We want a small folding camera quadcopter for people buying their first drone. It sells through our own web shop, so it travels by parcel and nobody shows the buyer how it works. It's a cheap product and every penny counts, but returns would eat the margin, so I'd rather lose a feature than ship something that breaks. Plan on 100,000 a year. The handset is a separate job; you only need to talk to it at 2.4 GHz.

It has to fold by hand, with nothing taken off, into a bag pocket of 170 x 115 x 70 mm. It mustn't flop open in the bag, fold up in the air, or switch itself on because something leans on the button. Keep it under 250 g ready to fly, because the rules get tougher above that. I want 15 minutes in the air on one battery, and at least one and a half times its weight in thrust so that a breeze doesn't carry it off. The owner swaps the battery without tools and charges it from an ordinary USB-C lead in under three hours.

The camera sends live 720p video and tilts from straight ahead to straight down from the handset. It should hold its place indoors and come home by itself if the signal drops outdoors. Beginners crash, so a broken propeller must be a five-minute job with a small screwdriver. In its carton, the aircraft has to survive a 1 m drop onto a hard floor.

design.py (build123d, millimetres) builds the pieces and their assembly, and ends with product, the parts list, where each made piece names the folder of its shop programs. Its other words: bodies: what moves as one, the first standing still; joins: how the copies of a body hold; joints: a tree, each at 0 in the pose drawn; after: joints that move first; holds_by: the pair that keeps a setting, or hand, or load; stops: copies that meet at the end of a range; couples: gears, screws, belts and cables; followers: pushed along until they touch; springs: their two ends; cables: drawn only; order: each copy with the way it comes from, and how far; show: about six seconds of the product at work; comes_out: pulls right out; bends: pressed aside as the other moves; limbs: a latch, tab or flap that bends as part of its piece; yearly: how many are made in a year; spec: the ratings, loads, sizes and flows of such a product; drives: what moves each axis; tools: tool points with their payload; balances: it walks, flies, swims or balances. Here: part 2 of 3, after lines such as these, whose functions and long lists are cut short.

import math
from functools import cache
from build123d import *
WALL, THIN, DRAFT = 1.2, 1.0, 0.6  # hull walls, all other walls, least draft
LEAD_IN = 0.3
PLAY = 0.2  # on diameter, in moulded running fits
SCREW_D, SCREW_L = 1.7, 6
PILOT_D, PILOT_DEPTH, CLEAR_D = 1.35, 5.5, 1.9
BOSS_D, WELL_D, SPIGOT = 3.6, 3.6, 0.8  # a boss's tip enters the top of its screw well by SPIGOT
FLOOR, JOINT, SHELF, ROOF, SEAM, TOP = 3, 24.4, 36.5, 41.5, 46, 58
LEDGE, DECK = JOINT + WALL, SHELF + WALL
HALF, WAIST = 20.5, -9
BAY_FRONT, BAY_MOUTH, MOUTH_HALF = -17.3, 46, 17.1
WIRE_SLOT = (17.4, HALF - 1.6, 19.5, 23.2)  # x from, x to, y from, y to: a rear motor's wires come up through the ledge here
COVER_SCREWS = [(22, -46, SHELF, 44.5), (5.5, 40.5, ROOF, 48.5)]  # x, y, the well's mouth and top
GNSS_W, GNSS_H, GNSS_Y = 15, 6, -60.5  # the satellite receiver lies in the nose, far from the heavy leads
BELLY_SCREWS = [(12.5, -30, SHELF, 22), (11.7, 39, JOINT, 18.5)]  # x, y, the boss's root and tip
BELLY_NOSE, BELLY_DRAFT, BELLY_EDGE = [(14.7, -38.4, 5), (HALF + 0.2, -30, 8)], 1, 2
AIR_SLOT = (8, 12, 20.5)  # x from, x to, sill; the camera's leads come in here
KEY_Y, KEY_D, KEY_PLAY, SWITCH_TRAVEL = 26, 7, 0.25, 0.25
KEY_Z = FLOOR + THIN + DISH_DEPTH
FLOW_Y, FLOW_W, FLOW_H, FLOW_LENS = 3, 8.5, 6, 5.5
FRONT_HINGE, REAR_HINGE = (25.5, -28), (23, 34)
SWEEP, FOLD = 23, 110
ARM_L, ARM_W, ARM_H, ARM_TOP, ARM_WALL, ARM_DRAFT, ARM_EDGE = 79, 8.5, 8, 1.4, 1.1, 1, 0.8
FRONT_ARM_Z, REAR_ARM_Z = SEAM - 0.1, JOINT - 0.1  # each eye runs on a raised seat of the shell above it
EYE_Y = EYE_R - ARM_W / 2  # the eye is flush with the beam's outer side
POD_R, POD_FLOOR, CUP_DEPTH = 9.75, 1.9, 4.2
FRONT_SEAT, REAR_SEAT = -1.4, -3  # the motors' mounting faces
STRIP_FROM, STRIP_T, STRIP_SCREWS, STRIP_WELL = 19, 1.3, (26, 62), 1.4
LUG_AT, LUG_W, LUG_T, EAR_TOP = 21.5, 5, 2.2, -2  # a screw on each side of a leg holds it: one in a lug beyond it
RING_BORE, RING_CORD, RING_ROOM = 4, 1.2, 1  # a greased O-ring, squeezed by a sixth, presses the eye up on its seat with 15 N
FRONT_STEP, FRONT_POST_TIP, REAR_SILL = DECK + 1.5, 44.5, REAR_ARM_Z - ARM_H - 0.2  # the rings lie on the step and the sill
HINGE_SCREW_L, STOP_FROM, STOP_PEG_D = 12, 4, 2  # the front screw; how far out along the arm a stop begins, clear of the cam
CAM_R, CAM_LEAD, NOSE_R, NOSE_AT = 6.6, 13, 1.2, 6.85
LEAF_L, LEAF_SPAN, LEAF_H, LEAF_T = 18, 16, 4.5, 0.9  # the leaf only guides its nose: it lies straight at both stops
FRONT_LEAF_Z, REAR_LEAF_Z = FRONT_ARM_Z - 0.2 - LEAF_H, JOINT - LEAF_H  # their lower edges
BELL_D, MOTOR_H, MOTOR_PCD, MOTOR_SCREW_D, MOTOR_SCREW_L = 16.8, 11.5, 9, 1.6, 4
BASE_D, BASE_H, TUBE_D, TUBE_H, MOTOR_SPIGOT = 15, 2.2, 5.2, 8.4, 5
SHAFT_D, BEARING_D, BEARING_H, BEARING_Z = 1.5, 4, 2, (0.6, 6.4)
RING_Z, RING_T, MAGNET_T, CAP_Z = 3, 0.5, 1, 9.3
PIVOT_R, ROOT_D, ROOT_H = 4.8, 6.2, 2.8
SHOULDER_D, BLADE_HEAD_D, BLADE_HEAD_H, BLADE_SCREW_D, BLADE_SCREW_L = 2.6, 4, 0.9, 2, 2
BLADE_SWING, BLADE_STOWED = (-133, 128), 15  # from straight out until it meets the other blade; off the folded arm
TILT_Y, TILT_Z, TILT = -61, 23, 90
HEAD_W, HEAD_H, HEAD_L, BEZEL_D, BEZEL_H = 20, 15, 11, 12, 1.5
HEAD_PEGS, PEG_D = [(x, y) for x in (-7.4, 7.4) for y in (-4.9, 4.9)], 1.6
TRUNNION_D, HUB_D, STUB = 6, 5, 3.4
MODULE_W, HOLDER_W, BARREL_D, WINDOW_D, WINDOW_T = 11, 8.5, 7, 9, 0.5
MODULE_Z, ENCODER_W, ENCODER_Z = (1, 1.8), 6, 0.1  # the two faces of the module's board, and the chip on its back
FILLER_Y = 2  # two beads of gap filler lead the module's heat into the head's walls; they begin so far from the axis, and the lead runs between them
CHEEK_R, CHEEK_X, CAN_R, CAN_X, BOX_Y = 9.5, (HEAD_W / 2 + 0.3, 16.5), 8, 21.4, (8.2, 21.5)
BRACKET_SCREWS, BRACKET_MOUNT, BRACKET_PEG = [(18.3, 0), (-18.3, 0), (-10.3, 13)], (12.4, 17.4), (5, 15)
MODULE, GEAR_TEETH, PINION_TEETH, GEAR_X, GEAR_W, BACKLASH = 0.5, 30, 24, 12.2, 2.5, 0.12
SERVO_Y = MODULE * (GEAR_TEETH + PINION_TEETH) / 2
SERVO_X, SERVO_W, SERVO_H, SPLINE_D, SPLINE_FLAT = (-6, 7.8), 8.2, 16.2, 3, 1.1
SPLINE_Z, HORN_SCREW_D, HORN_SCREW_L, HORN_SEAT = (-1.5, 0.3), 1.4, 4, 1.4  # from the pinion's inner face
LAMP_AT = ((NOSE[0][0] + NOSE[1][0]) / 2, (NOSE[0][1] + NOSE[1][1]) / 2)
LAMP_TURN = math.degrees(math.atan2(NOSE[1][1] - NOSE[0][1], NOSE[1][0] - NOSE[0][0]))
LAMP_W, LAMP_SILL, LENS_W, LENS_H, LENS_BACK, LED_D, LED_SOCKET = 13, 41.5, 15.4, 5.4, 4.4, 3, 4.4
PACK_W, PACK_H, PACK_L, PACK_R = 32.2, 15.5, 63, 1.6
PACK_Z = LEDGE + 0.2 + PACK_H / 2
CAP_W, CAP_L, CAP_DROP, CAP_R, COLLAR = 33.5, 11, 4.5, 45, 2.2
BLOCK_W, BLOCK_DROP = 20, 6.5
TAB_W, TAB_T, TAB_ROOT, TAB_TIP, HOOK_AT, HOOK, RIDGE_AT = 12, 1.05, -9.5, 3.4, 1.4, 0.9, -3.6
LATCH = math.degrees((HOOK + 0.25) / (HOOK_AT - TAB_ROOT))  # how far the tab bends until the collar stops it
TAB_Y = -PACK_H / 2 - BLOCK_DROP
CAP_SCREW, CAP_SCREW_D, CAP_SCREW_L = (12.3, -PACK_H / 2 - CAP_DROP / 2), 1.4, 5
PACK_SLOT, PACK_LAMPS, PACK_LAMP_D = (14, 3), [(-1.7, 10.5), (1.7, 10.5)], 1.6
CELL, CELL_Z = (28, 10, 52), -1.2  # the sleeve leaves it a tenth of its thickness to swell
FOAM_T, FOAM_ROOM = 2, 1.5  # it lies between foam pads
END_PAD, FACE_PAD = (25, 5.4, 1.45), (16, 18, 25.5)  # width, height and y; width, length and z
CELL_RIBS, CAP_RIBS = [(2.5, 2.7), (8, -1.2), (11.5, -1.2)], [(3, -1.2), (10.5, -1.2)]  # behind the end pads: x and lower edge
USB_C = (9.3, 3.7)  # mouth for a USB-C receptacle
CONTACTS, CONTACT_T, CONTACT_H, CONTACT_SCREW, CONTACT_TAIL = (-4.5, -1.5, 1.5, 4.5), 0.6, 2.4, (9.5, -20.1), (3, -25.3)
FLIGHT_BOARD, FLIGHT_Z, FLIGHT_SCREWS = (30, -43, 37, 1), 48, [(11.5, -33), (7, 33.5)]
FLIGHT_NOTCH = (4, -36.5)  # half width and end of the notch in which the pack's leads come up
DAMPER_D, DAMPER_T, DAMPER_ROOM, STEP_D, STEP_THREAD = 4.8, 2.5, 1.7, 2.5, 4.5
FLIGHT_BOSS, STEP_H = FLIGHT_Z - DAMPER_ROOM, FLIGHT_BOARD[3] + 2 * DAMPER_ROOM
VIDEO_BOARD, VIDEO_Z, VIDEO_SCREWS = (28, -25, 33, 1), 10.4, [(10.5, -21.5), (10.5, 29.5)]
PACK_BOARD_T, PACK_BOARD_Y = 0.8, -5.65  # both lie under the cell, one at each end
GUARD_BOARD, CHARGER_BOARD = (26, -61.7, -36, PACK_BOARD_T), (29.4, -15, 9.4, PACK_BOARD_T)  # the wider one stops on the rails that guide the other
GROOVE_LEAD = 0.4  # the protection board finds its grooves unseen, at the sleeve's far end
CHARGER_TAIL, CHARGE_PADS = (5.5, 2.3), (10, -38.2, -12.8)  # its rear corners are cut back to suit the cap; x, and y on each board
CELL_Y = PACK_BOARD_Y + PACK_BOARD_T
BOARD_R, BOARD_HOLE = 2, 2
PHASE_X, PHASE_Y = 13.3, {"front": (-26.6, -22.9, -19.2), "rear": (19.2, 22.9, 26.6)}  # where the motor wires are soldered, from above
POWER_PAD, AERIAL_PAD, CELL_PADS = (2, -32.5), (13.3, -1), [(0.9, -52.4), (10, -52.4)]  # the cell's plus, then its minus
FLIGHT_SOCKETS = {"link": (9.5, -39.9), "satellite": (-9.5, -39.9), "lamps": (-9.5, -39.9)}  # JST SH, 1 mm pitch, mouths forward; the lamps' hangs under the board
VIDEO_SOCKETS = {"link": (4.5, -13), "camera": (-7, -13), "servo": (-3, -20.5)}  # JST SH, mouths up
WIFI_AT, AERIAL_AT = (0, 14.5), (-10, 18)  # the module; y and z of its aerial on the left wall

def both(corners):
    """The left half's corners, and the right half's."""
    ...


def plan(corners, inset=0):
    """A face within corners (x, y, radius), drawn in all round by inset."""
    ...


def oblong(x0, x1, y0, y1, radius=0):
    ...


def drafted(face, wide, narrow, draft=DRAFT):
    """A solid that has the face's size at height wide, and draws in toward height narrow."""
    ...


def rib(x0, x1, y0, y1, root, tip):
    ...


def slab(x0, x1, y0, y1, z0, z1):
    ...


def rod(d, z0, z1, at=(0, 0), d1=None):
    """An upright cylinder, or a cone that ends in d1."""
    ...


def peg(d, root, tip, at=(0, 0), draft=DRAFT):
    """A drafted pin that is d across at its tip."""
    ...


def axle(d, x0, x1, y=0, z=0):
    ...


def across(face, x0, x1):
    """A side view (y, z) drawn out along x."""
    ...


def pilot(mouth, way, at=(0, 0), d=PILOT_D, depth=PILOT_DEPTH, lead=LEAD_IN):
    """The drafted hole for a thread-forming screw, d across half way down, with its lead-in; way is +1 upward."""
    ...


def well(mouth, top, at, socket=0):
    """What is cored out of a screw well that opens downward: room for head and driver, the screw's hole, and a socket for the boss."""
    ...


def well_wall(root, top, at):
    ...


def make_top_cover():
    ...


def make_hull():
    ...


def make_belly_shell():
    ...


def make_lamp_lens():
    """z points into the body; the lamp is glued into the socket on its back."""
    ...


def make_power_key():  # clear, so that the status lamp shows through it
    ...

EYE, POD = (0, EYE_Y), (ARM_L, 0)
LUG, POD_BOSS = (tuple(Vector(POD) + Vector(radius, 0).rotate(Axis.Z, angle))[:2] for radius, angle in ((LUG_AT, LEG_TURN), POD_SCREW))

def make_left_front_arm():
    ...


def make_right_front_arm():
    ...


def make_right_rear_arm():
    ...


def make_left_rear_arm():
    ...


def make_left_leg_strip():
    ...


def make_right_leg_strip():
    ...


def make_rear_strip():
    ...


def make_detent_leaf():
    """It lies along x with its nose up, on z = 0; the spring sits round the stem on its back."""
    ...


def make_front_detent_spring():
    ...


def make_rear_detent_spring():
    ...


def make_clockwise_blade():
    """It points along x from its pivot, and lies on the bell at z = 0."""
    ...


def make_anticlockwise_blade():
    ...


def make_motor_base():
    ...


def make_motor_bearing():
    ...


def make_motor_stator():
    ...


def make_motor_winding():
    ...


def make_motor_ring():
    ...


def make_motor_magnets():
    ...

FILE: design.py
@cache
def make_motor_cap():
    rim = BELL_D / 2
    with BuildPart() as cap:
        with BuildSketch(Plane.XZ):
            Polygon((SHAFT_D / 2, TUBE_H + 0.1), (1.1, TUBE_H + 0.1), (2, CAP_Z), (rim, CAP_Z), (rim, MOTOR_H - 0.9), (rim - 0.9, MOTOR_H), (1.5, MOTOR_H), (1.3, MOTOR_H + 0.5), (SHAFT_D / 2, MOTOR_H + 0.5), align=None)
        revolve(axis=Axis.Z)
        with BuildSketch(Plane.XY.offset(CAP_Z)):
            with Locations(*[Location((0, 0), a) * Location((5.2, 0)) for a in (45, 90, 135, 225, 270, 315)]):
                RectangleRounded(3.2, 2.5, 0.9)
            with PolarLocations(PIVOT_R, 2):
                Circle(BLADE_SCREW_D / 2)
        extrude(amount=MOTOR_H - CAP_Z, mode=Mode.SUBTRACT)
    return cap.part


@cache
def make_motor_shaft():
    with BuildPart() as shaft:
        add([rod(SHAFT_D, -0.2, 0.2), rod(1.1, 0.2, 0.55), rod(SHAFT_D, 0.55, MOTOR_H + 0.5)])
    return shaft.part


@cache
def make_motor_clip():
    with BuildPart() as clip:
        with BuildSketch(Plane.XY.offset(0.25)):
            Circle(1.4)
            Circle(0.55, mode=Mode.SUBTRACT)
            Rectangle(2, 0.9, align=(Align.MIN, Align.CENTER), mode=Mode.SUBTRACT)
        extrude(amount=0.3)
    return clip.part


# Camera bracket, parted in the plane of the tilt axis and the servo's axis

def bracket_body(height, wall=0):
    """One half as a solid that stands on z = 0, or the room in it."""
    (inner, outer), (front, back), radius = CHEEK_X, BOX_Y, CHEEK_R - wall
    with BuildSketch() as side:
        add(plan([(0, 0, 0), (back + 1, 0, 0), (back + 1, height - wall, 0), *([(front - 0.6 + wall / 2, height - wall, 0), (3 + wall / 2, radius, 0)] if height > CHEEK_R else []), (0, radius, 0)]))
        Circle(radius)
    with BuildSketch() as can:
        with BuildLine():
            Polyline((outer - 2, 0), (CAN_X - wall, 0), (CAN_X - wall - 0.3, CAN_R - wall - 1), (CAN_X - wall - 1.1, CAN_R - wall - 0.2), (outer - 2, CAN_R - wall), close=True)
        make_face()
    with BuildPart() as solid:
        add(drafted(plan(both([(inner, front, 1), (inner, -CHEEK_R - 2, 0), (outer, -CHEEK_R - 2, 0), (outer, back, 3)]), wall), 0, height + 0.5))
        add(across(side.sketch, -outer - 1, outer + 1), mode=Mode.INTERSECT)
        revolve([can.face(), can.face().mirror(Plane.YZ)], Axis.X)
        split(bisect_by=Plane.XY, keep=Keep.TOP)
    return solid.part


def bracket_ways():
    """The two trunnion bearings, and the way out for the leads."""
    x = -(AIR_SLOT[0] + AIR_SLOT[1]) / 2
    return [axle(HUB_D + PLAY, CHEEK_X[0] - 1, CHEEK_X[0] + 1.5), axle(TRUNNION_D + PLAY, -CHEEK_X[0] - 1.5, -CHEEK_X[0] + 1), slab(x - 2, x + 2, BOX_Y[1] - 1.5, BOX_Y[1] + 1, -1.6, 1.6)]


def servo_ribs(root, tip):
    """Behind the servo and at both its ends."""
    ribs = [rib(x - 0.55, x + 0.55, SERVO_Y + SERVO_W / 2 + 0.1, BOX_Y[1], root, tip) for x in (-3, 5)]
    return ribs + [rib(x, x + 1.1, BOX_Y[0], SERVO_Y - 1, root, tip) for x in (SERVO_X[0] - 1.2, SERVO_X[1] + 0.1)]


@cache
def make_upper_bracket():
    height = SHELF - TILT_Z
    with BuildPart() as room:
        add(bracket_body(height, THIN))
        add([peg(BOSS_D, height, 0, at) for at in BRACKET_SCREWS], mode=Mode.SUBTRACT)
        add([rib(x, math.copysign(CAN_X, x), -1.7, 1.7, height, 0) for x, _ in BRACKET_SCREWS[:2]], mode=Mode.SUBTRACT)
        add([peg(BOSS_D, height, height - 6.5, at) for at in both([BRACKET_MOUNT])], mode=Mode.SUBTRACT)
        add(servo_ribs(height, 5), mode=Mode.SUBTRACT)
        add([slab(x - 0.5, x + 0.5, BOX_Y[0], BOX_Y[1], SERVO_H - SERVO_W / 2, height) for x in (-3, 5)], mode=Mode.SUBTRACT)
    with BuildPart() as bracket:
        add(bracket_body(height))
        add([room.part, *bracket_ways()], mode=Mode.SUBTRACT)
        add([rod(PEG_D, height, height + WALL, at) for at in both([BRACKET_PEG])])
        for at in BRACKET_SCREWS:
            add(pilot(0, 1, at), mode=Mode.SUBTRACT)
        for at in both([BRACKET_MOUNT]):
            add(pilot(height, -1, at), mode=Mode.SUBTRACT)
    return bracket.part


@cache
def make_lower_bracket():
    with BuildPart() as room:
        add(bracket_body(CHEEK_R, THIN).mirror(Plane.XY))
        add([well_wall(-CHEEK_R, 0, at) for at in BRACKET_SCREWS], mode=Mode.SUBTRACT)
        add(servo_ribs(-CHEEK_R, -3), mode=Mode.SUBTRACT)
        add([rib(x - 0.5, x + 0.5, BOX_Y[0], BOX_Y[1], -CHEEK_R, -SERVO_W / 2) for x in (-3, 5)], mode=Mode.SUBTRACT)
    with BuildPart() as bracket:
        add(bracket_body(CHEEK_R).mirror(Plane.XY))
        add([room.part, *bracket_ways()], mode=Mode.SUBTRACT)
        for at in BRACKET_SCREWS:
            add(well(-CHEEK_R, 0, at), mode=Mode.SUBTRACT)
    return bracket.part


# Camera head, parted on its tilt axis: z looks ahead, y up

def head_plan(inset=0):
    return oblong(-HEAD_W / 2 + inset, HEAD_W / 2 - inset, -HEAD_H / 2 + inset, HEAD_H / 2 - inset, 3 - inset)


def half_trunnion(way):
    """way is +1 on the front half."""
    return axle(TRUNNION_D, -CHEEK_X[0] - 1.7, -HEAD_W / 2 + 0.6) & slab(-20, 20, -10, 10, *sorted((0, way * 10)))


def gear_seat(root):
    """The block between two bosses in which the gear's square stub lies."""
    return rib(HEAD_W / 2 - 3, HEAD_W / 2, -HEAD_PEGS[1][1], HEAD_PEGS[1][1], root, 0)


def head_ways():
    """The trunnion's bore and the stub's square hole."""
    return [axle(TRUNNION_D - 2 * WALL, -CHEEK_X[0] - 2, -HEAD_W / 2 + 1.6), slab(HEAD_W / 2 - 3.5, HEAD_W / 2, -STUB / 2, STUB / 2, -STUB / 2, STUB / 2)]


@cache
def make_camera_front():
    with BuildPart() as room:
        add(drafted(head_plan(WALL), 0, HEAD_L - WALL, 1.5))
        fillet(room.faces().sort_by(Axis.Z)[-1].edges(), 1)
        add([peg(PEG_D + 2, HEAD_L, 0, at) for at in HEAD_PEGS], mode=Mode.SUBTRACT)
        add(gear_seat(HEAD_L), mode=Mode.SUBTRACT)
        for y0 in (HOLDER_W / 2 + 0.1, -HEAD_H / 2):  # the module's board lies on these
            add([rib(x - 0.65, x + 0.65, y0, y0 + (HEAD_H - HOLDER_W) / 2 - 0.1, HEAD_L, 1.8) for x in (-3, 3)], mode=Mode.SUBTRACT)
    with BuildPart() as front:
        add(drafted(head_plan(), 0, HEAD_L, 1.5))
        fillet(front.faces().sort_by(Axis.Z)[-1].edges(), 2)
        add(rod(BEZEL_D, HEAD_L - 0.3, HEAD_L + BEZEL_H, d1=BEZEL_D - 0.8))
        add(room.part, mode=Mode.SUBTRACT)
        add(half_trunnion(1))
        add(head_ways(), mode=Mode.SUBTRACT)
        add([rod(BARREL_D + 0.2, HEAD_L - WALL, HEAD_L + BEZEL_H), rod(WINDOW_D + PLAY, HEAD_L + BEZEL_H - 0.7, HEAD_L + BEZEL_H)], mode=Mode.SUBTRACT)
        for at in HEAD_PEGS:
            add([rod(PEG_D, 0, 3, at), rod(PEG_D + 0.4, 0, 0.2, at, PEG_D)], mode=Mode.SUBTRACT)
    return front.part


@cache
def make_camera_back():
    with BuildPart() as room:
        add(drafted(head_plan(WALL), 0, -HEAD_H / 2, 1.5))
        add(axle(HEAD_H - 2 * WALL, -HEAD_W, HEAD_W), mode=Mode.INTERSECT)
        add([peg(PEG_D + 2, -HEAD_H / 2, 0, at) for at in HEAD_PEGS], mode=Mode.SUBTRACT)
        add(gear_seat(-HEAD_H / 2), mode=Mode.SUBTRACT)
    with BuildPart() as back:
        add(drafted(head_plan(), 0, -HEAD_H / 2 - 0.5, 1.5))
        add(axle(HEAD_H - 0.1, -HEAD_W, HEAD_W), mode=Mode.INTERSECT)
        add(room.part, mode=Mode.SUBTRACT)
        add(half_trunnion(-1))
        add(head_ways(), mode=Mode.SUBTRACT)
        for at in HEAD_PEGS:
            add([rod(PEG_D - 0.15, 0, 2.2, at), rod(PEG_D - 0.15, 2.2, 2.5, at, PEG_D - 0.5)])
        add([peg(1.5, -5.2, 1, (0, y)) for y in (-4, 4)])  # these press the module's board home
    return back.part


def gear_plan(teeth, phase):
    """Involute teeth of 20 degrees, the first one phase degrees past +y."""
    pitch = MODULE * teeth / 2
    base, tip, root = pitch * math.cos(math.radians(20)), pitch + MODULE, pitch - 1.25 * MODULE
    involute = lambda r: math.tan(a := math.acos(base / max(r, base))) - a
    half = lambda r: math.degrees((math.pi * MODULE - BACKLASH) / 4 / pitch + involute(pitch) - involute(r))
    with BuildSketch() as sketch:
        with BuildLine():
            for k in range(teeth):
                at = lambda r, side, k=k: Vector(r, 0).rotate(Axis.Z, 90 + phase + 360 * k / teeth + side * half(r))
                Line(at(root, -1), at(base, -1))
                ThreePointArc(at(base, -1), at(pitch, -1), at(tip, -1))
                Line(at(tip, -1), at(tip, 1))
                ThreePointArc(at(tip, 1), at(pitch, 1), at(base, 1))
                Polyline(at(base, 1), at(root, 1), at(root, -1, k + 1))
        make_face()
    return sketch.sketch


@cache
def make_tilt_gear():  # its hub is the head's left trunnion
    hub = HEAD_W / 2 - GEAR_X
    with BuildPart() as gear:
        extrude(gear_plan(GEAR_TEETH, 0), amount=GEAR_W)
        add([rod(HUB_D, hub, 0), slab(-STUB / 2 - 0.01, STUB / 2 + 0.01, -STUB / 2 - 0.01, STUB / 2 + 0.01, hub - 2.8, hub)])
        chamfer(gear.faces().sort_by(Axis.Z)[0].edges(), LEAD_IN)
        add([rod(11, GEAR_W - 1, GEAR_W), peg(2.6, GEAR_W, hub + 1)], mode=Mode.SUBTRACT)
    return gear.part


def spline(more=0):
    return rod(SPLINE_D + more, *SPLINE_Z) & slab(-2, SPLINE_FLAT + more / 2, -2, 2, *SPLINE_Z)


@cache
def make_servo_pinion():
    with BuildPart() as pinion:
        extrude(gear_plan(PINION_TEETH, 180 / PINION_TEETH), amount=GEAR_W)
        add(rod(SPLINE_D + 2.4, SPLINE_Z[0], 0))
        add([spline(-0.1), rod(SPLINE_D + 0.4, SPLINE_Z[0], SPLINE_Z[0] + LEAD_IN, d1=SPLINE_D - 0.2)], mode=Mode.SUBTRACT)
        add([rod(HORN_SCREW_D + PLAY, 0, GEAR_W), rod(3, HORN_SEAT, GEAR_W)], mode=Mode.SUBTRACT)
    return pinion.part


@cache
def make_servo_case():  # bought; z along its output, x down
    top = SERVO_X[1] - GEAR_X
    with BuildPart() as case:
        extrude(oblong(SERVO_W / 2 - SERVO_H, SERVO_W / 2, -SERVO_W / 2, SERVO_W / 2, 0.5).moved(Location((0, 0, top))), amount=SERVO_X[0] - SERVO_X[1])
        add(rod(5.6, top, top + 2.4))
        add(rod(SPLINE_D + 0.05, top - 1, top + 2.4), mode=Mode.SUBTRACT)
    return case.part


@cache
def make_servo_output():
    with BuildPart() as output:
        add([rod(SPLINE_D, SERVO_X[1] - GEAR_X - 1, SPLINE_Z[0]), spline()])
        add(rod(HORN_SCREW_D, SPLINE_Z[1], SPLINE_Z[1] - HORN_SCREW_L), mode=Mode.SUBTRACT)
    return output.part


@cache
def make_camera_module():  # bought; z looks ahead from the tilt axis
    with BuildPart() as module:
        add([slab(-MODULE_W / 2, MODULE_W / 2, -MODULE_W / 2, MODULE_W / 2, *MODULE_Z), slab(-HOLDER_W / 2, HOLDER_W / 2, -HOLDER_W / 2, HOLDER_W / 2, MODULE_Z[1], 6.5), rod(BARREL_D, 6.5, HEAD_L + 0.6)])
        add(slab(-4.8, 1.2, -ENCODER_W / 2, ENCODER_W / 2, ENCODER_Z, MODULE_Z[0]))  # the video encoder
        add(rod(5, HEAD_L + 0.6, HEAD_L - 0.4, d1=2.4), mode=Mode.SUBTRACT)
    return module.part


@cache
def make_gap_filler():  # bought; the upper bead, drawn as the head's back squeezes it round the module's edge
    with BuildPart() as bead:
        add(slab(-MODULE_W / 2, MODULE_W / 2, FILLER_Y, HEAD_H / 2 - WALL, -HEAD_H / 2, MODULE_Z[1]))
        add(axle(HEAD_H - WALL, -HEAD_W, HEAD_W), mode=Mode.INTERSECT)
        add([make_camera_front(), make_camera_back(), make_camera_module()], mode=Mode.SUBTRACT)
        add(slab(-MODULE_W, MODULE_W, -ENCODER_W / 2, ENCODER_W / 2, ENCODER_Z, MODULE_Z[0]), mode=Mode.SUBTRACT)
    return bead.part


@cache
def make_camera_window():
    with BuildPart() as window:
        add(rod(WINDOW_D, 0, WINDOW_T))
    return window.part


@cache
def make_flow_camera():  # bought; it hangs under the video board, clear of the belly's floor
    lens = -FLOW_H - 1.2
    with BuildPart() as camera:
        add([slab(-FLOW_W / 2, FLOW_W / 2, -FLOW_W / 2, FLOW_W / 2, -FLOW_H, 0), rod(FLOW_LENS, lens, -FLOW_H)])
        add(rod(4, lens, lens + 0.7, d1=2), mode=Mode.SUBTRACT)
    return camera.part


@cache
def make_satellite_receiver():  # bought; its shield lies on z = 0, and its patch aerial looks up
    with BuildPart() as receiver:
        extrude(oblong(-GNSS_W / 2, GNSS_W / 2, -GNSS_W / 2, GNSS_W / 2, 0.5), amount=GNSS_H / 2)
        extrude(oblong(0.5 - GNSS_W / 2, GNSS_W / 2 - 0.5, 0.5 - GNSS_W / 2, GNSS_W / 2 - 0.5, 2), amount=GNSS_H)
    return receiver.part


# Pack

def cap_plan(inset=0):
    """The section of the cap and of the sleeve's collar, with the latch's block."""
    low = -PACK_H / 2 - CAP_DROP
    return plan(both([(BLOCK_W / 2, TAB_Y, 1), (BLOCK_W / 2, low, 0), (CAP_W / 2, low, 1.5), (CAP_W / 2, PACK_H / 2 + 0.05, 1.5)]), inset)


def sleeve_plan(inset=0):
    return oblong(-PACK_W / 2 + inset, PACK_W / 2 - inset, -PACK_H / 2 + inset, PACK_H / 2 - inset, PACK_R - inset)


def board_rails(size, z0, z1):
    """Two grooved blocks for one of the pack's boards."""
    half, low, high = size[0] / 2, PACK_BOARD_Y, CELL_Y
    block = slab(half - 0.8, PACK_W / 2, low - 1.3, high + 1.3, z0, z1) - slab(0, half + 0.15, low, high + PLAY, z0, z1)
    return [block, block.mirror(Plane.YZ)]


def cell_ribs(places, root, tip):
    """They hang from the top wall, and back the foam at one end of the cell."""
    return [rib(x - 0.6, x + 0.6, low, PACK_H / 2, root, tip) for x, low in both(places)]


def lamp_holes():
    return [Solid.make_cylinder(PACK_LAMP_D / 2, 2, Plane((x, -PACK_H / 2 + 1.3, z), z_dir=(0, -1, 0))) for x, z in PACK_LAMPS]


POCKET = (-TAB_W / 2 - 1, TAB_W / 2 + 1, TAB_Y + TAB_T, TAB_Y + 4)  # the room that the tab is pressed into


def sleeve_room():
    mouth, low, high = PACK_L - THIN - 2.8, PACK_BOARD_Y, CELL_Y + PLAY
    with BuildPart() as room:
        add(drafted(sleeve_plan(THIN - 0.05), -COLLAR, PACK_L - THIN))
        add(board_rails(GUARD_BOARD, mouth, PACK_L), mode=Mode.SUBTRACT)
        with BuildSketch(Plane.YZ):  # the grooves' lead-in
            Polygon((low - GROOVE_LEAD, mouth), (high + GROOVE_LEAD, mouth), (high, mouth + 2 * GROOVE_LEAD), (low, mouth + 2 * GROOVE_LEAD), align=None)
        extrude(amount=GUARD_BOARD[0] / 2 + PLAY, both=True)
        add(cell_ribs(CELL_RIBS, PACK_L, CELL_Z + CELL[2] + FOAM_ROOM), mode=Mode.SUBTRACT)
        rail = rib(GUARD_BOARD[0] / 2 + 0.1, PACK_W, -PACK_H, CELL_Y + 0.4, PACK_L, 0.1 - CHARGER_BOARD[1])  # its end takes the push of a USB plug
        add([rail, rail.mirror(Plane.YZ)], mode=Mode.SUBTRACT)
    return room.part


@cache
def make_pack_sleeve():
    root = Axis((0, TAB_Y + TAB_T / 2, TAB_ROOT), (-1, 0, 0))
    tab_room = slab(*POCKET[:2], TAB_Y - 2, TAB_Y + TAB_T, TAB_ROOT, 1).rotate(root, LATCH)  # no thumb can bend the latch further than it needs
    with BuildPart() as sleeve:
        add(drafted(sleeve_plan(), 0, PACK_L))
        fillet(sleeve.faces().sort_by(Axis.Z)[-1].edges(), 0.8)
        extrude(cap_plan(), amount=-COLLAR)
        add([sleeve_room(), *lamp_holes(), tab_room], mode=Mode.SUBTRACT)
        with BuildSketch(Plane.XY.offset(PACK_L)):
            RectangleRounded(*PACK_SLOT, 0.5)
        extrude(amount=-THIN, mode=Mode.SUBTRACT)
        chamfer(sleeve.faces().sort_by(Axis.Z)[-1].inner_wires()[0].edges(), 0.5)
        for at in both([CAP_SCREW]):
            add([rod(CAP_SCREW_D + 0.2, -COLLAR, 0, at), rod(2.9, -1.2, 0, at)], mode=Mode.SUBTRACT)
    return sleeve.part


def cap_end(inset=0):
    """The cylinder that the cap's rear face lies on."""
    return Solid.make_cylinder(CAP_R - inset, 40, Plane((0, -20, CAP_R - CAP_L), z_dir=(0, 1, 0)))


def tab_slits():
    return [rib(x, x + 1.1, TAB_Y - 1, TAB_Y + 2, -COLLAR, TAB_ROOT) for x in (-TAB_W / 2 - 1.05, TAB_W / 2 - 0.05)]


USB_Y = CELL_Y + 1.6


@cache
def make_pack_cap():
    low, side = -PACK_H / 2 - CAP_DROP + WALL, CAP_W / 2 - WALL
    with BuildPart() as room:
        add(drafted(plan(both([(POCKET[1] + WALL, POCKET[3] + WALL, 0), (POCKET[1] + WALL, low, 0), (side, low, 0.5), (side, PACK_H / 2 - WALL, 0.5)])), -COLLAR, -CAP_L))
        add(rib(*POCKET, -COLLAR, -CAP_L))
        add(cap_end(THIN), mode=Mode.INTERSECT)
        add([peg(3.2, -CAP_L, -COLLAR, at) for at in both([CAP_SCREW])], mode=Mode.SUBTRACT)
        add([*board_rails(CHARGER_BOARD, -CAP_L, -6), *cell_ribs(CAP_RIBS, -CAP_L, CELL_Z - FOAM_ROOM)], mode=Mode.SUBTRACT)
    with BuildPart() as cap:
        for half, y0, y1, radius in ((CAP_W / 2, -PACK_H / 2 - CAP_DROP, PACK_H / 2 + 0.05, 1.5), (BLOCK_W / 2, TAB_Y, 0, 1)):  # the cap and the latch's block, with rounded rear edges
            with BuildPart(mode=Mode.ADD) as lobe:
                add(drafted(oblong(-half, half, y0, y1, radius), -COLLAR, -CAP_L - 0.5))
                add(cap_end(), mode=Mode.INTERSECT)
                fillet(lobe.faces().sort_by(Axis.Z)[0].edges(), 0.8)
        add([room.part, *tab_slits()], mode=Mode.SUBTRACT)

        # the latch: tab, ramped hook and thumb ridge; 14 N on the ridge free it, at 40 MPa in the root
        tab = [(TAB_Y, -COLLAR), (TAB_Y + TAB_T, -COLLAR), (TAB_Y + TAB_T, 0), (TAB_Y + TAB_T - 0.04, TAB_TIP), (TAB_Y + TAB_T / 2, TAB_TIP), (TAB_Y - HOOK, HOOK_AT + 0.3), (TAB_Y - HOOK, HOOK_AT), (TAB_Y, HOOK_AT)]
        add(across(plan([(y, z, 0) for y, z in tab]), -TAB_W / 2 + 0.05, TAB_W / 2 - 0.05))
        add(axle(1.6, -TAB_W / 2 + 0.4, TAB_W / 2 - 0.4, TAB_Y + 0.1, RIDGE_AT))

        for x in (-7, 7):  # tongues under the sleeve's top wall
            add(rib(x - 0.7, x + 0.7, PACK_H / 2 - 2.6, PACK_H / 2 - THIN, -CAP_L + 1.2, -0.3))
            add(rib(x - 0.6, x + 0.6, PACK_H / 2 - 2, PACK_H / 2 - 0.5, -CAP_L + 1.2, -COLLAR - 0.1))
        with BuildSketch(Plane.XY.offset(-CAP_L)):
            with Locations((0, USB_Y)):
                RectangleRounded(*USB_C, 0.5)
        extrude(amount=2, mode=Mode.SUBTRACT)
        for at in both([CAP_SCREW]):
            add(pilot(-COLLAR, -1, at, 1.1, 4.7), mode=Mode.SUBTRACT)
    return cap.part


@cache
def make_cell():  # bought
    with BuildPart() as cell:
        extrude(oblong(-CELL[0] / 2, CELL[0] / 2, 0, CELL[1], 2), amount=CELL[2])
        fillet([e for f in cell.faces().filter_by(Plane.XY) for e in f.edges()], 1)
    return cell.part


@cache
def make_end_pad():  # bought; drawn free
    with BuildPart() as pad:
        Box(*END_PAD[:2], FOAM_T)
    return pad.part


@cache
def make_face_pad():  # bought; drawn free
    with BuildPart() as pad:
        Box(FACE_PAD[0], FOAM_T, FACE_PAD[1])
    return pad.part


@cache
def make_pack_socket():  # bought; it stands on the protection board, in the pack's frame
    front, low = PACK_L - THIN - 0.2, CELL_Y
    with BuildPart() as socket:
        add(slab(-6.5, 6.5, low, 2.4, front - 5.5, front))
        add([slab(x - CONTACT_T / 2, x + CONTACT_T / 2, -CONTACT_H / 2 - 0.3, CONTACT_H / 2 + 0.3, front - 4.8, front) for x in CONTACTS], mode=Mode.SUBTRACT)
        for x in CONTACTS:  # funnels
            add(drafted(oblong(x - 0.9, x + 0.9, -2.1, 2.1), front, front - 1, 35), mode=Mode.SUBTRACT)
    return socket.part


@cache
def make_contact_block():  # bought; it hangs under the hull's deck, with its blades toward the pack
    face, z = BAY_FRONT - CONTACT_SCREW[1], PACK_Z - SHELF
    with BuildPart() as block:
        add(slab(-6.8, 6.8, -2.4, face, 2 * z, 0))
        with BuildSketch():
            SlotCenterToCenter(2 * CONTACT_SCREW[0], 4.4)
            with GridLocations(2 * CONTACT_SCREW[0], 0, 2, 1):
                Circle(CLEAR_D / 2, mode=Mode.SUBTRACT)
        extrude(amount=-1.5)
        blade = plan([(0, z - CONTACT_H / 2, 0), (face + 5.6, z - CONTACT_H / 2, 0.8), (face + 5.6, z + CONTACT_H / 2, 0.8), (0, z + CONTACT_H / 2, 0)])
        add([across(blade, x - CONTACT_T / 2, x + CONTACT_T / 2) for x in CONTACTS])
        add([slab(x - 1.8, x + 1.8, CONTACT_TAIL[1] - CONTACT_SCREW[1] - 1.4, 0, z - CONTACT_T, z) for x in (-CONTACT_TAIL[0], CONTACT_TAIL[0])])  # a solder tail for each pair of blades
    return block.part


# Boards, bare

def board(size, screws=(), hole=BOARD_HOLE, tail=None, notch=None, front_r=BOARD_R):
    width, y0, y1, thickness = size
    rear = [(width / 2, y1 - tail[1], BOARD_R), (tail[0], y1, BOARD_R)] if tail else [(width / 2, y1, BOARD_R)]
    front = [(*notch, 1), (notch[0], y0, front_r)] if notch else []
    with BuildPart() as part:
        with BuildSketch():
            add(plan(both([*front, (width / 2, y0, front_r), *rear])))
            if screws:
                with Locations(*both(screws)):
                    Circle(hole / 2, mode=Mode.SUBTRACT)
        extrude(amount=thickness)
    return part.part


@cache
def make_flight_board():
    return board(FLIGHT_BOARD, FLIGHT_SCREWS, STEP_D + 0.6, notch=FLIGHT_NOTCH, front_r=1)


@cache
def make_video_board():
    return board(VIDEO_BOARD, VIDEO_SCREWS)


@cache
def make_protection_board():
    return board(GUARD_BOARD)


@cache
def make_charger_board():
    return board(CHARGER_BOARD, tail=CHARGER_TAIL, front_r=0.3)


# Standard parts

SWITCH_W, SWITCH_BODY, SWITCH_H, BUTTON_D = 6, 3.5, 4.3, 3.5

@cache
def make_switch_body():
    with BuildPart() as body:
        add(slab(-SWITCH_W / 2, SWITCH_W / 2, -SWITCH_W / 2, SWITCH_W / 2, 0, SWITCH_BODY))
        add([slab(-4.5, 4.5, y - 0.35, y + 0.35, 0, 0.3) for y in (-2.25, 2.25)])
        add(rod(BUTTON_D + 0.1, SWITCH_BODY - 1 - SWITCH_TRAVEL, SWITCH_BODY), mode=Mode.SUBTRACT)
    return body.part


@cache
def make_switch_button():
    with BuildPart() as button:
        add(rod(BUTTON_D, SWITCH_BODY - 1, SWITCH_H))
    return button.part


@cache
def make_lamp():
    with BuildPart() as lamp:
        add(rod(LED_D, 1, 5.16))
        fillet(lamp.edges().sort_by(Axis.Z)[-1], 1.45)
        add([rod(3.8, 0, 1), *[slab(x - 0.25, x + 0.25, -0.25, 0.25, -4, 0) for x in (-1.25, 1.25)]])
    return lamp.part


def cross_recess(top, size):
    return [drafted(oblong(-a / 2, a / 2, -b / 2, b / 2), top, top - size / 3, 8) for a, b in ((size, size / 4), (size / 4, size))]


@cache
def make_screw(d, length, head_d, head_h, point=0):
    """A pan-head screw with a cross recess; point is the length of a thread-forming tip."""
    with BuildPart() as screw:
        add(rod(head_d, 0, head_h))
        fillet(screw.edges().sort_by(Axis.Z)[-1], head_h / 2)
        add(cross_recess(head_h, head_d / 2), mode=Mode.SUBTRACT)
        add(rod(d, 0, point - length))
        if point:
            add(rod(d, point - length, -length, d1=d / 5))
    return screw.part


SHOULDER_H = ROOT_H - BLADE_HEAD_H


@cache
def make_step_screw(d, length, step_d, step_h, head_d, head_h):
    """Its step seats on z = 0, and leaves what lies round it free."""
    with BuildPart() as screw:
        add(rod(head_d, step_h, step_h + head_h))
        fillet(screw.edges().sort_by(Axis.Z)[-1], 0.3)
        add([rod(step_d, 0, step_h), rod(d, -length, 0)])
        add(cross_recess(step_h + head_h, 2.2), mode=Mode.SUBTRACT)
    return screw.part


@cache
def make_board_damper():
    """Drawn free, about its middle."""
    with BuildPart() as washer:
        Cylinder(DAMPER_D / 2, DAMPER_T)
        Cylinder(STEP_D / 2, DAMPER_T, mode=Mode.SUBTRACT)
    return washer.part


@cache
def make_hinge_ring():
    with BuildPart() as ring:
        Torus((RING_BORE + RING_CORD) / 2, RING_CORD / 2)
    return ring.part


SOCKET_T, SOCKET_L, PLUG_FROM, PLUG_TO = 2.9, 4.25, 1, 6


def plug_body(ways, less=0):
    """The part of a JST SH plug that enters its socket, with a key rib on each side."""
    half = (ways + 0.4 - less) / 2
    return [slab(-half, half, less / 2 - 0.95, 0.95 - less / 2, PLUG_FROM, PLUG_TO), slab(-half - 0.3, half + 0.3, 0, 0.6, PLUG_FROM, PLUG_TO)]


@cache
def make_socket(ways):
    """Its mouth looks along z."""
    with BuildPart() as socket:
        add(slab(-ways / 2 - 1, ways / 2 + 1, -SOCKET_T / 2, SOCKET_T / 2, 0, SOCKET_L))
        add(plug_body(ways, 0.04), mode=Mode.SUBTRACT)
    return socket.part


@cache
def make_plug(ways):
    with BuildPart() as plug:
        add([*plug_body(ways), slab(-ways / 2 - 1, ways / 2 + 1, -1.3, 1.3, PLUG_TO - 1, PLUG_TO)])
    return plug.part


@cache
def make_wifi_aerial():
    with BuildPart() as aerial:
        add(slab(-0.2, 0, -12, 12, -3, 3))
    return aerial.part

# Where things stand

DOWN = Location((0, 0, 0), (180, 0, 0))  # a screw's head looks down
FORWARD = Location((0, 0, 0), (90, 0, 0))  # z toward the nose, y up
LEFTWARD = Location((0, 0, 0), (0, 90, 0))  # z toward +x
PACK = Location((0, BAY_MOUTH, PACK_Z)) * FORWARD
TILT_AXIS = Location((0, TILT_Y, TILT_Z))
HEAD = TILT_AXIS * FORWARD
SERVO = TILT_AXIS * Location((GEAR_X, SERVO_Y, 0)) * LEFTWARD
SWITCH = Location((0, KEY_Y, VIDEO_Z)) * DOWN
LENSES = [Location((side * LAMP_AT[0], LAMP_AT[1], SEAM - LENS_H / 2), side * LAMP_TURN + 180) * Location((0, -LENS_BACK, 0)) * FORWARD for side in (1, -1)]
LAMPS = [lens * Location((0, 0, LED_SOCKET + 1)) * DOWN for lens in LENSES]

VIDEO_TOP, FLIGHT_TOP = VIDEO_Z + VIDEO_BOARD[3], FLIGHT_Z + FLIGHT_BOARD[3]
AHEAD_OF = {lead: Location((x, y + 1.7, FLIGHT_TOP + SOCKET_T / 2)) * FORWARD for lead, (x, y) in FLIGHT_SOCKETS.items()}
AHEAD_OF["lamps"] *= Location((0, -SOCKET_T - FLIGHT_BOARD[3], 0), 180)
ABOVE = {lead: Location((x, y + 0.45, VIDEO_TOP)) for lead, (x, y) in VIDEO_SOCKETS.items()}
SOCKETS = {6: [AHEAD_OF["satellite"]], 5: [AHEAD_OF["link"], ABOVE["link"]], 4: [AHEAD_OF["lamps"], ABOVE["camera"]], 3: [ABOVE["servo"]]}  # by their ways
GNSS = Location((0, GNSS_Y, DECK))
AERIAL = Location((HALF + 0.2 - THIN - (SHELF - AERIAL_AT[1]) * math.tan(math.radians(BELLY_DRAFT)), *AERIAL_AT), (0, BELLY_DRAFT, 0))


class Corner:
    """One arm with its rotor. side is +1 on the left; pivots and blades are the angles at which the rotor is parked."""

    def __init__(self, side, front, pivots, blades):
        self.side, self.front = side, front
        self.end = "front" if front else "rear"
        self.name = f"{'left' if side > 0 else 'right'} {self.end}"
        self.hand = side if front else -side  # +1: the arm folds anticlockwise, and its rotor turns clockwise
        x, y = FRONT_HINGE if front else REAR_HINGE
        self.hinge = Vector(side * x, y, FRONT_ARM_Z if front else REAR_ARM_Z)
        self.turn = 90 - 90 * side - self.hand * SWEEP
        self.arm = Location(self.hinge, self.turn) * Location((0, -self.hand * EYE_Y, 0))
        self.strip = self.arm * Location((0, 0, -ARM_H))
        self.seat = FRONT_SEAT if front else REAR_SEAT
        self.motor = self.arm * Location((*POD, self.seat))
        self.rotor = Location(self.motor.position, pivots)
        self.pivots = [self.rotor * Location((0, 0, MOTOR_H), 180 * k) * Location((PIVOT_R, 0, 0)) for k in (0, 1)]
        self.swing = [(angle - pivots - 180 * k + 180) % 360 - 180 for k, angle in enumerate(blades)]  # from straight out
        self.blades = [pivot * Location((0, 0, 0), swing) for pivot, swing in zip(self.pivots, self.swing)]
        self.stowed = (self.turn - 90 - pivots + 180) % 360 - 180  # the rotor's turn that sets its pivots across the arm
        self.ring = Location((side * x, y, (FRONT_STEP if front else REAR_SILL) + RING_ROOM / 2))
        self.hinge_screw = Location((side * x, y, (FRONT_STEP if front else REAR_SILL - SPIGOT) - WALL)) * DOWN
        self.leaf = Location((side * (x - NOSE_AT), y, (FRONT_LEAF_Z if front else REAR_LEAF_Z) + LEAF_H / 2), 90 * side) * FORWARD
        self.spring_seat = self.leaf * Location((0, 0, -LEAF_T)) * DOWN


CORNERS = LEFT_FRONT, RIGHT_FRONT, LEFT_REAR, RIGHT_REAR = [
    Corner(1, True, 64, (-49, -53)),
    Corner(-1, True, 51, (-31, -100)),
    Corner(1, False, 22, (8, 87)),
    Corner(-1, False, 44, (-11, -37)),
]

if __name__ == "__main__":
    screw = make_screw(SCREW_D, SCREW_L, 3.2, 1.4, 1.4)
    assembly = Compound(children=[
        Location() * make_hull(),  # Hull-1
        Location() * make_top_cover(),  # Top cover-1
        Location() * make_belly_shell(),  # Belly shell-1
        *[Location((x, y, top - WALL)) * DOWN * screw for x, y, _, top in both(COVER_SCREWS)],  # Cover screw
        *[Location((x, y, top - WALL)) * DOWN * screw for x, y, _, top in both(BELLY_SCREWS)],  # Belly screw
        *[at * make_lamp_lens() for at in LENSES],  # Lamp lens
        *[at * make_lamp() for at in LAMPS],  # Nose lamp

        LEFT_FRONT.arm * make_left_front_arm(),  # Left front arm-1
        RIGHT_FRONT.arm * make_right_front_arm(),  # Right front arm-1
        LEFT_REAR.arm * make_left_rear_arm(),  # Left rear arm-1
        RIGHT_REAR.arm * make_right_rear_arm(),  # Right rear arm-1
        LEFT_FRONT.strip * make_left_leg_strip(),  # Left leg strip-1
        RIGHT_FRONT.strip * make_right_leg_strip(),  # Right leg strip-1
        *[c.strip * make_rear_strip() for c in CORNERS[2:]],  # Rear strip
        *[c.strip * Location((x, 0, STRIP_WELL - WALL)) * DOWN * screw for c in CORNERS for x in STRIP_SCREWS],  # Strip screw
        *[c.strip * Location((x, c.hand * y, z)) * DOWN * screw for c in CORNERS[:2] for x, y, z in ((*POD_BOSS, STRIP_WELL - WALL), (*LUG, -LUG_T))],  # Leg screw
        *[c.leaf * make_detent_leaf() for c in CORNERS],  # Detent leaf
        LEFT_FRONT.spring_seat * make_front_detent_spring(),  # Front detent spring-1
        LEFT_REAR.spring_seat * make_rear_detent_spring(),  # Rear detent spring-1
        *[c.ring * make_hinge_ring() for c in CORNERS],  # Hinge ring
        *[c.hinge_screw * make_screw(SCREW_D, HINGE_SCREW_L, 3.2, 1.4, 1.4) for c in CORNERS[:2]],  # Front hinge screw
        *[c.hinge_screw * screw for c in CORNERS[2:]],  # Rear hinge screw

        *[c.motor * make_motor_base() for c in CORNERS],  # Motor base
        *[c.motor * make_motor_stator() for c in CORNERS],  # Motor stator
        *[c.motor * make_motor_winding() for c in CORNERS],  # Motor winding
        *[c.motor * Location((0, 0, z)) * make_motor_bearing() for c in CORNERS for z in BEARING_Z],  # Motor bearing
        *[c.rotor * make_motor_cap() for c in CORNERS],  # Motor cap
        *[c.rotor * make_motor_ring() for c in CORNERS],  # Motor ring
        *[c.rotor * make_motor_magnets() for c in CORNERS],  # Motor magnets
        *[c.rotor * make_motor_shaft() for c in CORNERS],  # Motor shaft
        *[c.rotor * make_motor_clip() for c in CORNERS],  # Motor clip
        *[c.motor * Location((0, 0, -POD_FLOOR), a) * Location((MOTOR_PCD / 2, 0, 0)) * DOWN * make_screw(MOTOR_SCREW_D, MOTOR_SCREW_L, 3.2, 1.3) for c in CORNERS for a in (0, 120, 240)],  # Motor screw
        *[at * make_clockwise_blade() for c in CORNERS if c.hand > 0 for at in c.blades],  # Clockwise blade
        *[at * make_anticlockwise_blade() for c in CORNERS if c.hand < 0 for at in c.blades],  # Anticlockwise blade
        *[at * make_step_screw(BLADE_SCREW_D, BLADE_SCREW_L, SHOULDER_D, SHOULDER_H, BLADE_HEAD_D, BLADE_HEAD_H) for c in CORNERS for at in c.pivots],  # Blade screw

        TILT_AXIS * make_upper_bracket(),  # Upper bracket-1
        TILT_AXIS * make_lower_bracket(),  # Lower bracket-1
        *[TILT_AXIS * Location((x, y, -WALL)) * DOWN * screw for x, y in BRACKET_SCREWS],  # Bracket screw
        *[Location((x, y + TILT_Y, DECK)) * screw for x, y in both([BRACKET_MOUNT])],  # Mount screw
        HEAD * make_camera_front(),  # Camera front-1
        HEAD * make_camera_back(),  # Camera back-1
        HEAD * make_camera_module(),  # Camera module-1
        *[HEAD * Location((0, 0, 0), turn) * make_gap_filler() for turn in (0, 180)],  # Gap filler
        HEAD * Location((0, 0, HEAD_L + BEZEL_H - 0.7)) * make_camera_window(),  # Camera window-1
        TILT_AXIS * Location((GEAR_X, 0, 0)) * LEFTWARD * make_tilt_gear(),  # Tilt gear-1
        SERVO * make_servo_pinion(),  # Servo pinion-1
        SERVO * make_servo_case(),  # Servo case-1
        SERVO * make_servo_output(),  # Servo output-1
        SERVO * Location((0, 0, HORN_SEAT)) * make_screw(HORN_SCREW_D, HORN_SCREW_L, 2.7, 1.16, 1.1),  # Pinion screw-1

        Location((0, 0, FLIGHT_Z)) * make_flight_board(),  # Flight board-1
        *[Location((x, y, z + DAMPER_ROOM / 2)) * make_board_damper() for z in (FLIGHT_BOSS, FLIGHT_TOP) for x, y in both(FLIGHT_SCREWS)],  # Board damper
        *[Location((x, y, FLIGHT_BOSS)) * make_step_screw(SCREW_D, STEP_THREAD, STEP_D, STEP_H, DAMPER_D, 1) for x, y in both(FLIGHT_SCREWS)],  # Flight board screw
        Location((0, CONTACT_SCREW[1], SHELF)) * make_contact_block(),  # Contact block-1
        *[Location((x, y, SHELF - 1.5)) * DOWN * screw for x, y in both([CONTACT_SCREW])],  # Contact screw
        Location((0, 0, VIDEO_Z)) * make_video_board(),  # Video board-1
        *[Location((x, y, VIDEO_Z + VIDEO_BOARD[3])) * screw for x, y in both(VIDEO_SCREWS)],  # Video board screw
        Location((0, FLOW_Y, VIDEO_Z)) * make_flow_camera(),  # Downward camera-1
        SWITCH * make_switch_body(),  # Switch body-1
        SWITCH * make_switch_button(),  # Switch button-1
        Location((0, KEY_Y, KEY_Z)) * make_power_key(),  # Power key-1
        AERIAL * make_wifi_aerial(),  # Wi-Fi aerial-1
        GNSS * make_satellite_receiver(),  # Satellite receiver-1
        SOCKETS[6][0] * make_socket(6),  # Six-way socket-1
        SOCKETS[6][0] * make_plug(6),  # Six-way plug-1
        *[at * make_socket(5) for at in SOCKETS[5]],  # Five-way socket
        *[at * make_plug(5) for at in SOCKETS[5]],  # Five-way plug
        *[at * make_socket(4) for at in SOCKETS[4]],  # Four-way socket
        *[at * make_plug(4) for at in SOCKETS[4]],  # Four-way plug
        SOCKETS[3][0] * make_socket(3),  # Three-way socket-1
        SOCKETS[3][0] * make_plug(3),  # Three-way plug-1

        PACK * make_pack_sleeve(),  # Pack sleeve-1
        PACK * make_pack_cap(),  # Pack cap-1
        *[PACK * Location((x, y, -1.2)) * make_screw(CAP_SCREW_D, CAP_SCREW_L, 2.7, 1.16, 1.1) for x, y in both([CAP_SCREW])],  # Pack screw
        Location((0, BAY_MOUTH, PACK_Z + PACK_BOARD_Y)) * make_protection_board(),  # Protection board-1
        Location((0, BAY_MOUTH, PACK_Z + PACK_BOARD_Y)) * make_charger_board(),  # Charger board-1
        PACK * make_pack_socket(),  # Pack socket-1
        PACK * Location((0, CELL_Y, CELL_Z)) * make_cell(),  # Cell-1
        *[PACK * Location((0, END_PAD[2], CELL_Z + z)) * make_end_pad() for z in (-FOAM_T / 2, CELL[2] + FOAM_T / 2)],  # End pad
        *[PACK * Location((0, CELL_Y + y, FACE_PAD[2])) * make_face_pad() for y in (-FOAM_T / 2, CELL[1] + FOAM_T / 2)],  # Face pad
    ])


# The product

X, Y, Z = [1, 0, 0], [0, 1, 0], [0, 0, 1]
BELOW, AHEAD = [0, 0, -1], [0, -1, 0]
WHITE, BLACK = "#ecebe4 plastic", "#1b1b1d plastic"
MOTOR = "brushless outrunner motor 1304, 4500 KV, 0.18 ohm, 3.7 V, 5 A, shaft 1.5"
TILT_SERVO = "hobby servo 2 g, 3 to 5 V, 0.02 N m"
TACT = "tactile switch 6 x 6 x 4.3, surface mount, 2.6 N"
SHELL_SCREW = {"bought": f"TAPPING {SCREW_D}x{SCREW_L}"}


def moulded(name, material="ABS", finish=WHITE, **more):
    return {name: {"folder": name.lower().replace(" ", "_"), "material": material, "finish": finish, **more}}


def tapped(d, pitch, places, z0, z1, male=False):
    return [{"male": male, "d": d, "pitch": pitch, "from": [x, y, z0], "to": [x, y, z1]} for x, y in places]


def copies(name, count, group=0):
    return [f"{name}-{group * count + k + 1}" for k in range(count)]


def point(place, x=0, y=0, z=0):
    return [round(v, 3) for v in (place * Location((x, y, z))).position]


def put(names, way, travel=20):
    return {"put": [names] if isinstance(names, str) else names, "from": way, "travel": travel}


for k, c in enumerate(CORNERS):
    c.arm_copy = f"{c.name.capitalize()} arm-1"
    c.strip_copy = f"{c.name.split()[0].capitalize()} leg strip-1" if c.front else f"Rear strip-{k - 1}"
    c.strip_screws = copies("Strip screw", 2, k) + (copies("Leg screw", 2, k) if c.front else [])
    c.stator_copies = [*[f"Motor {part}-{k + 1}" for part in ("base", "stator", "winding")], *copies("Motor bearing", 2, k)]
    c.rotor_copies = [f"Motor {part}-{k + 1}" for part in ("cap", "ring", "magnets", "shaft", "clip")]
    c.blade_copies = copies("Clockwise blade" if c.hand > 0 else "Anticlockwise blade", 2, not c.front)
    c.blade_joints = [f"{c.name} blade {n}" for n in (1, 2)]
    c.flying = {joint: -swing for joint, swing in zip(c.blade_joints, c.swing)}
    c.blades_in = {joint: square + BLADE_STOWED * c.hand - swing for joint, square, swing in zip(c.blade_joints, (-90, 90), c.swing)}
    c.packed = {f"{c.name} rotor": c.stowed, **c.blades_in}


def fold_joint(k, c):
    """A rotor's blades are laid along its arm first, and a front arm waits for the rear one."""
    rear = CORNERS[k + 2] if c.front else None
    after = {**(rear.packed | {f"{rear.name} fold": FOLD} if rear else {}), **c.packed}
    return {
        "name": f"{c.name} fold", "type": "hinge", "on": "body", "moves": f"{c.name} arm", "at": list(c.hinge), "axis": [0, 0, c.hand],
        "range": [0, FOLD], "after": after, "lifted": c.front, "holds_by": [f"Detent leaf-{k + 1}", c.arm_copy],
    }


def blade_joint(c, n):
    """Spin throws a blade straight out; at rest it swings until it meets the other one."""
    joint, other = c.blade_joints[n], c.blade_joints[1 - n]
    ends = sorted(c.hand * angle - c.swing[n] for angle in BLADE_SWING)
    return {"name": joint, "type": "hinge", "on": f"{c.name} rotor", "moves": joint, "at": point(c.pivots[n]), "axis": Z, "range": ends, "after": {other: c.flying[other]}, "holds_by": "load"}


def motor_wires(c):
    """Three phases: down the arm beside its bosses, round the sleeve inside the eye, under the leaf, and through a slack loop, which takes up the 7.5 mm that folding unwinds.
    They come up beside the flight board and arch over its edge, so that they are soldered from above once it is screwed down."""
    wires = []
    for k, colour in enumerate(("red", "black", "yellow")):
        high, low, lane = -2 - 0.9 * k, -5.6 - 0.9 * k, 2.3
        eye = [Vector(EYE) + Vector(3.9, 0).rotate(Axis.Z, a) for a in (45, 77, 109, 140)]
        in_pod = [(ARM_L - back, 0.9 * (1 - k), z) for back, z in ((5.6, c.seat + 2.6), (6.9, c.seat / 2), (8.7, -2), (11, -2.2))]
        in_beam = [(x + beside, lane, high) for x in STRIP_SCREWS[::-1] for beside in (3, 0, -3)]
        in_arm = [*in_pod, *in_beam, (12, 1.6, low + 1.8), (7, 1.6, low + 1), (4.4, 2.4, low + 0.2), *[(p.X, p.Y, low) for p in eye]]
        (x, y), z, pad = (abs(c.hinge.X), c.hinge.Y), c.hinge.Z + low, PHASE_Y[c.end][k]
        if c.front:
            rise = y + 3.8 + 2 * k
            loop = [(x - 6.9, y - 1.2, z), (14.4, y - 1.8, z), (11, y - 0.6, z), (9.8, y + 2.2, z), (11.2, y + 4.3 + 0.3 * k, z + 0.6)]
            in_body = [*loop, (13.7, y + 4.6 + 0.9 * k, z + 2.2 + 0.3 * k), (15.6, rise, SEAM - 0.8), (17.7, (rise + pad) / 2, FLIGHT_Z + 0.2)]
        else:
            slot, rise = (WIRE_SLOT[0] + WIRE_SLOT[1]) / 2, WIRE_SLOT[2] + 0.7 + 1.1 * k
            loop = [(x - 6.9, y + 1.2, z), (12.6, y + 0.9, z), (10, y - 2, z), (9.4, y - 7, z), (11, rise + 1.6, z), (14.9, rise, z + 0.7)]
            in_body = [*loop, (slot - 0.4, rise, z + 3.8), (slot, rise, LEDGE + 2), (slot, rise, ROOF - 1), (17.9, (rise + 2 * pad) / 3, FLIGHT_Z - 0.5)]
        arch = [(PHASE_X + 2.4 + 2.4 * math.cos(a), pad, FLIGHT_TOP + 0.6 + 2.4 * math.sin(a)) for a in map(math.radians, (30, 80, 130))]
        through = [[f"{c.name} arm", point(c.arm, u, c.hand * v, w)] for u, v, w in in_arm] + [["body", [c.side * u, v, w]] for u, v, w in (*in_body, *arch, (PHASE_X, pad, FLIGHT_TOP))]
        wires.append({"d": 0.8, "finish": f"{colour} rubber", "through": through})
    return wires


def cable(d, colour, *points):
    return {"d": d, "finish": f"{colour} rubber", "through": [list(p) if isinstance(p[0], str) else ["body", list(p)] for p in points]}


def cores(*colours):
    """The cores of a lead: each one's colour, and its place across the plug."""
    return [(colour, k - (len(colours) - 1) / 2) for k, colour in enumerate(colours)]


def into(plug, s=0, side=-1):
    """The last points of a core on its way into a plug, from that side of it."""
    return [point(plug, s, 4 * side, PLUG_TO + 5), point(plug, s, 0.8 * side, PLUG_TO + 3), point(plug, s, 0, PLUG_TO)]


def service_loop(out, back, turn, z, s=0):
    """Rearward over the video board at x = out and forward again at x = back, so that the lead is plugged in with the belly 40 mm off. s spreads its cores."""
    middle, half = (out + back) / 2, (out - back) / 2 - s
    return [(middle + half, y, z) for y in (turn - 22, turn - 11)] + [(middle + half * math.cos(a), turn + abs(half) * (math.sin(a) - 1), z) for a in map(math.radians, (20, 65, 115, 160))]


def half_twist(x, y0, y1, z, s):
    """A service loop leaves its cores in mirrored order; between y0 and y1 they change sides again, so that each meets its own pin."""
    return [(x - s * math.cos(math.pi * share), y0 + (y1 - y0) * share, z + s * math.sin(math.pi * share)) for share in (0.25, 0.5, 0.75)]


def link_lead():
    """From the flight board's front edge, down through the deck and under the pack to the video board. Pin 1 to pin 1: 5 V, ground, key and the two serial lines."""
    (x, y), (u, _) = FLIGHT_SOCKETS["link"], VIDEO_SOCKETS["link"]
    down = ((x - 0.8, y - 8.4, DECK + 5.6), (x - 2.6, y - 3, DECK + 4), (x - 3.5, y + 4.5, DECK + 1.6), (x - 3.4, y + 8.5, SHELF - 3), (x - 0.5, y + 14, JOINT))
    return [
        cable(0.6, colour, *into(AHEAD_OF["link"], s)[::-1], *[(a + 0.65 * s, b, z) for a, b, z in down], *service_loop(u + 9, u, 8, TILT_Z - 0.8, -0.65 * s),
              *half_twist(u, 4, -8, TILT_Z - 0.8, 0.7 * s), *into(ABOVE["link"], s, 1))
        for colour, s in cores("red", "black", "white", "yellow", "green")
    ]


def satellite_lead():
    """Supply, serial line and the compass's bus."""
    return [
        cable(0.6, colour, *[point(GNSS, x + 0.65 * s, GNSS_W / 2 + y, z) for x, y, z in ((0, 0, 2), (-1, 2.6, 3), (-5, 3.6, 5.6))], *into(AHEAD_OF["satellite"], s))
        for colour, s in cores("red", "black", "white", "yellow", "green", "blue")
    ]


def lamp_leads():
    x, y = FLIGHT_SOCKETS["lamps"]
    legs = [(lamp, leg) for lamp in LAMPS for leg in (-1.25, 1.25)]
    return [
        cable(0.6, colour, point(lamp, leg, 0, -4), point(lamp, leg, 0, -7), *([(0, y - 12 + 0.7 * s, DECK + 7.5)] if s < 0 else []), *into(AHEAD_OF["lamps"], s, 0.3))
        for (colour, s), (lamp, leg) in zip(cores("red", "black", "red", "black"), legs)
    ]


def camera_lead():
    """Out through the hollow trunnion, where it twists, along the right cheek and in at the belly's air slot."""
    x, _ = VIDEO_SOCKETS["camera"]
    in_head = [["camera", point(HEAD, *p)] for p in ((2.5, 0, 1), (1.5, 0, -2.5), (-3.5, 0, -2.2), (-7.5, 0, 0))]
    in_bracket = [point(TILT_AXIS, *p) for p in ((-11.5, 0, 0), (-14, 1.5, 0.6), (-14.3, 6, 1.2), (-14.2, 14, 1.2), (-11.6, 18.6, 0.5), (-11, 21.5, 0))]
    in_belly = [(-10.8, BELLY_NOSE[0][1] + 1.5, TILT_Z), (-8.3, -32.5, TILT_Z), (-8.6, -26.5, TILT_Z), (-12.5, -19, TILT_Z - 0.3), *service_loop(x - 8, x, 12, TILT_Z - 0.4)]
    return cable(1.2, "black", *in_head, *in_bracket, *in_belly, *into(ABOVE["camera"], 0, 1))


def servo_lead():
    """From pin 1: ground, 5 V and the pulse."""
    x, _ = VIDEO_SOCKETS["servo"]
    in_bracket = ((SERVO_X[0], SERVO_Y + 3), (-7.8, SERVO_Y + 3.8), (-9, 19.5), (-9.1, BOX_Y[1]), (-9, BOX_Y[1] + 2.6))
    return [
        cable(0.6, colour, *[point(TILT_AXIS, u, v, 0.7 * s) for u, v in in_bracket], (-6.6, -32, TILT_Z - 1 + 0.7 * s), (-8, -25.5, TILT_Z - 2.6 + 0.4 * s),
              *service_loop(x - 10, x + 1, 5, TILT_Z - 2.6, -0.65 * s), *half_twist(x + 1, 1, -7, TILT_Z - 2.6, 0.7 * s), (x + 1 + 0.8 * s, -9, TILT_Z - 1.2), *into(ABOVE["servo"], s, 1))
        for colour, s in cores("brown", "red", "orange")
    ]


def power_leads():
    """The cell's tabs; the charger's 28 AWG wires under the cell; the leads from the contact block, which bow up through the flight board's notch and are soldered on its top."""
    (x, y), (w, front, rear), (tail_x, tail_y), top = POWER_PAD, CHARGE_PADS, CONTACT_TAIL, CELL_Y
    bow = [(tail_x, tail_y, PACK_Z + 0.9), (tail_x, tail_y - 5, PACK_Z + 1.5), (x + 0.6, y - 2.8, DECK + 0.6), (x + 0.2, y - 6.6, FLIGHT_Z - 5.5), (x, y - 6.9, FLIGHT_Z - 0.8), (x, y - 4.2, FLIGHT_TOP + 1), (x, y, FLIGHT_TOP + 0.9)]
    return [lead for side, colour, (u, v) in zip((1, -1), ("red", "black"), CELL_PADS) for lead in (
        cable(1.4, colour, *[["pack", point(PACK, u, *p)] for p in ((top + 2.2, CELL_Z + CELL[2]), (top + 1.6, -v - 0.4), (top, -v))]),
        cable(0.6, colour, *[["pack", point(PACK, side * w, PACK_BOARD_Y - 0.3, -along)] for along in (front, (front + rear) / 2, rear)]),
        cable(1.8, colour, *[(side * a, b, z) for a, b, z in bow]),
    )]
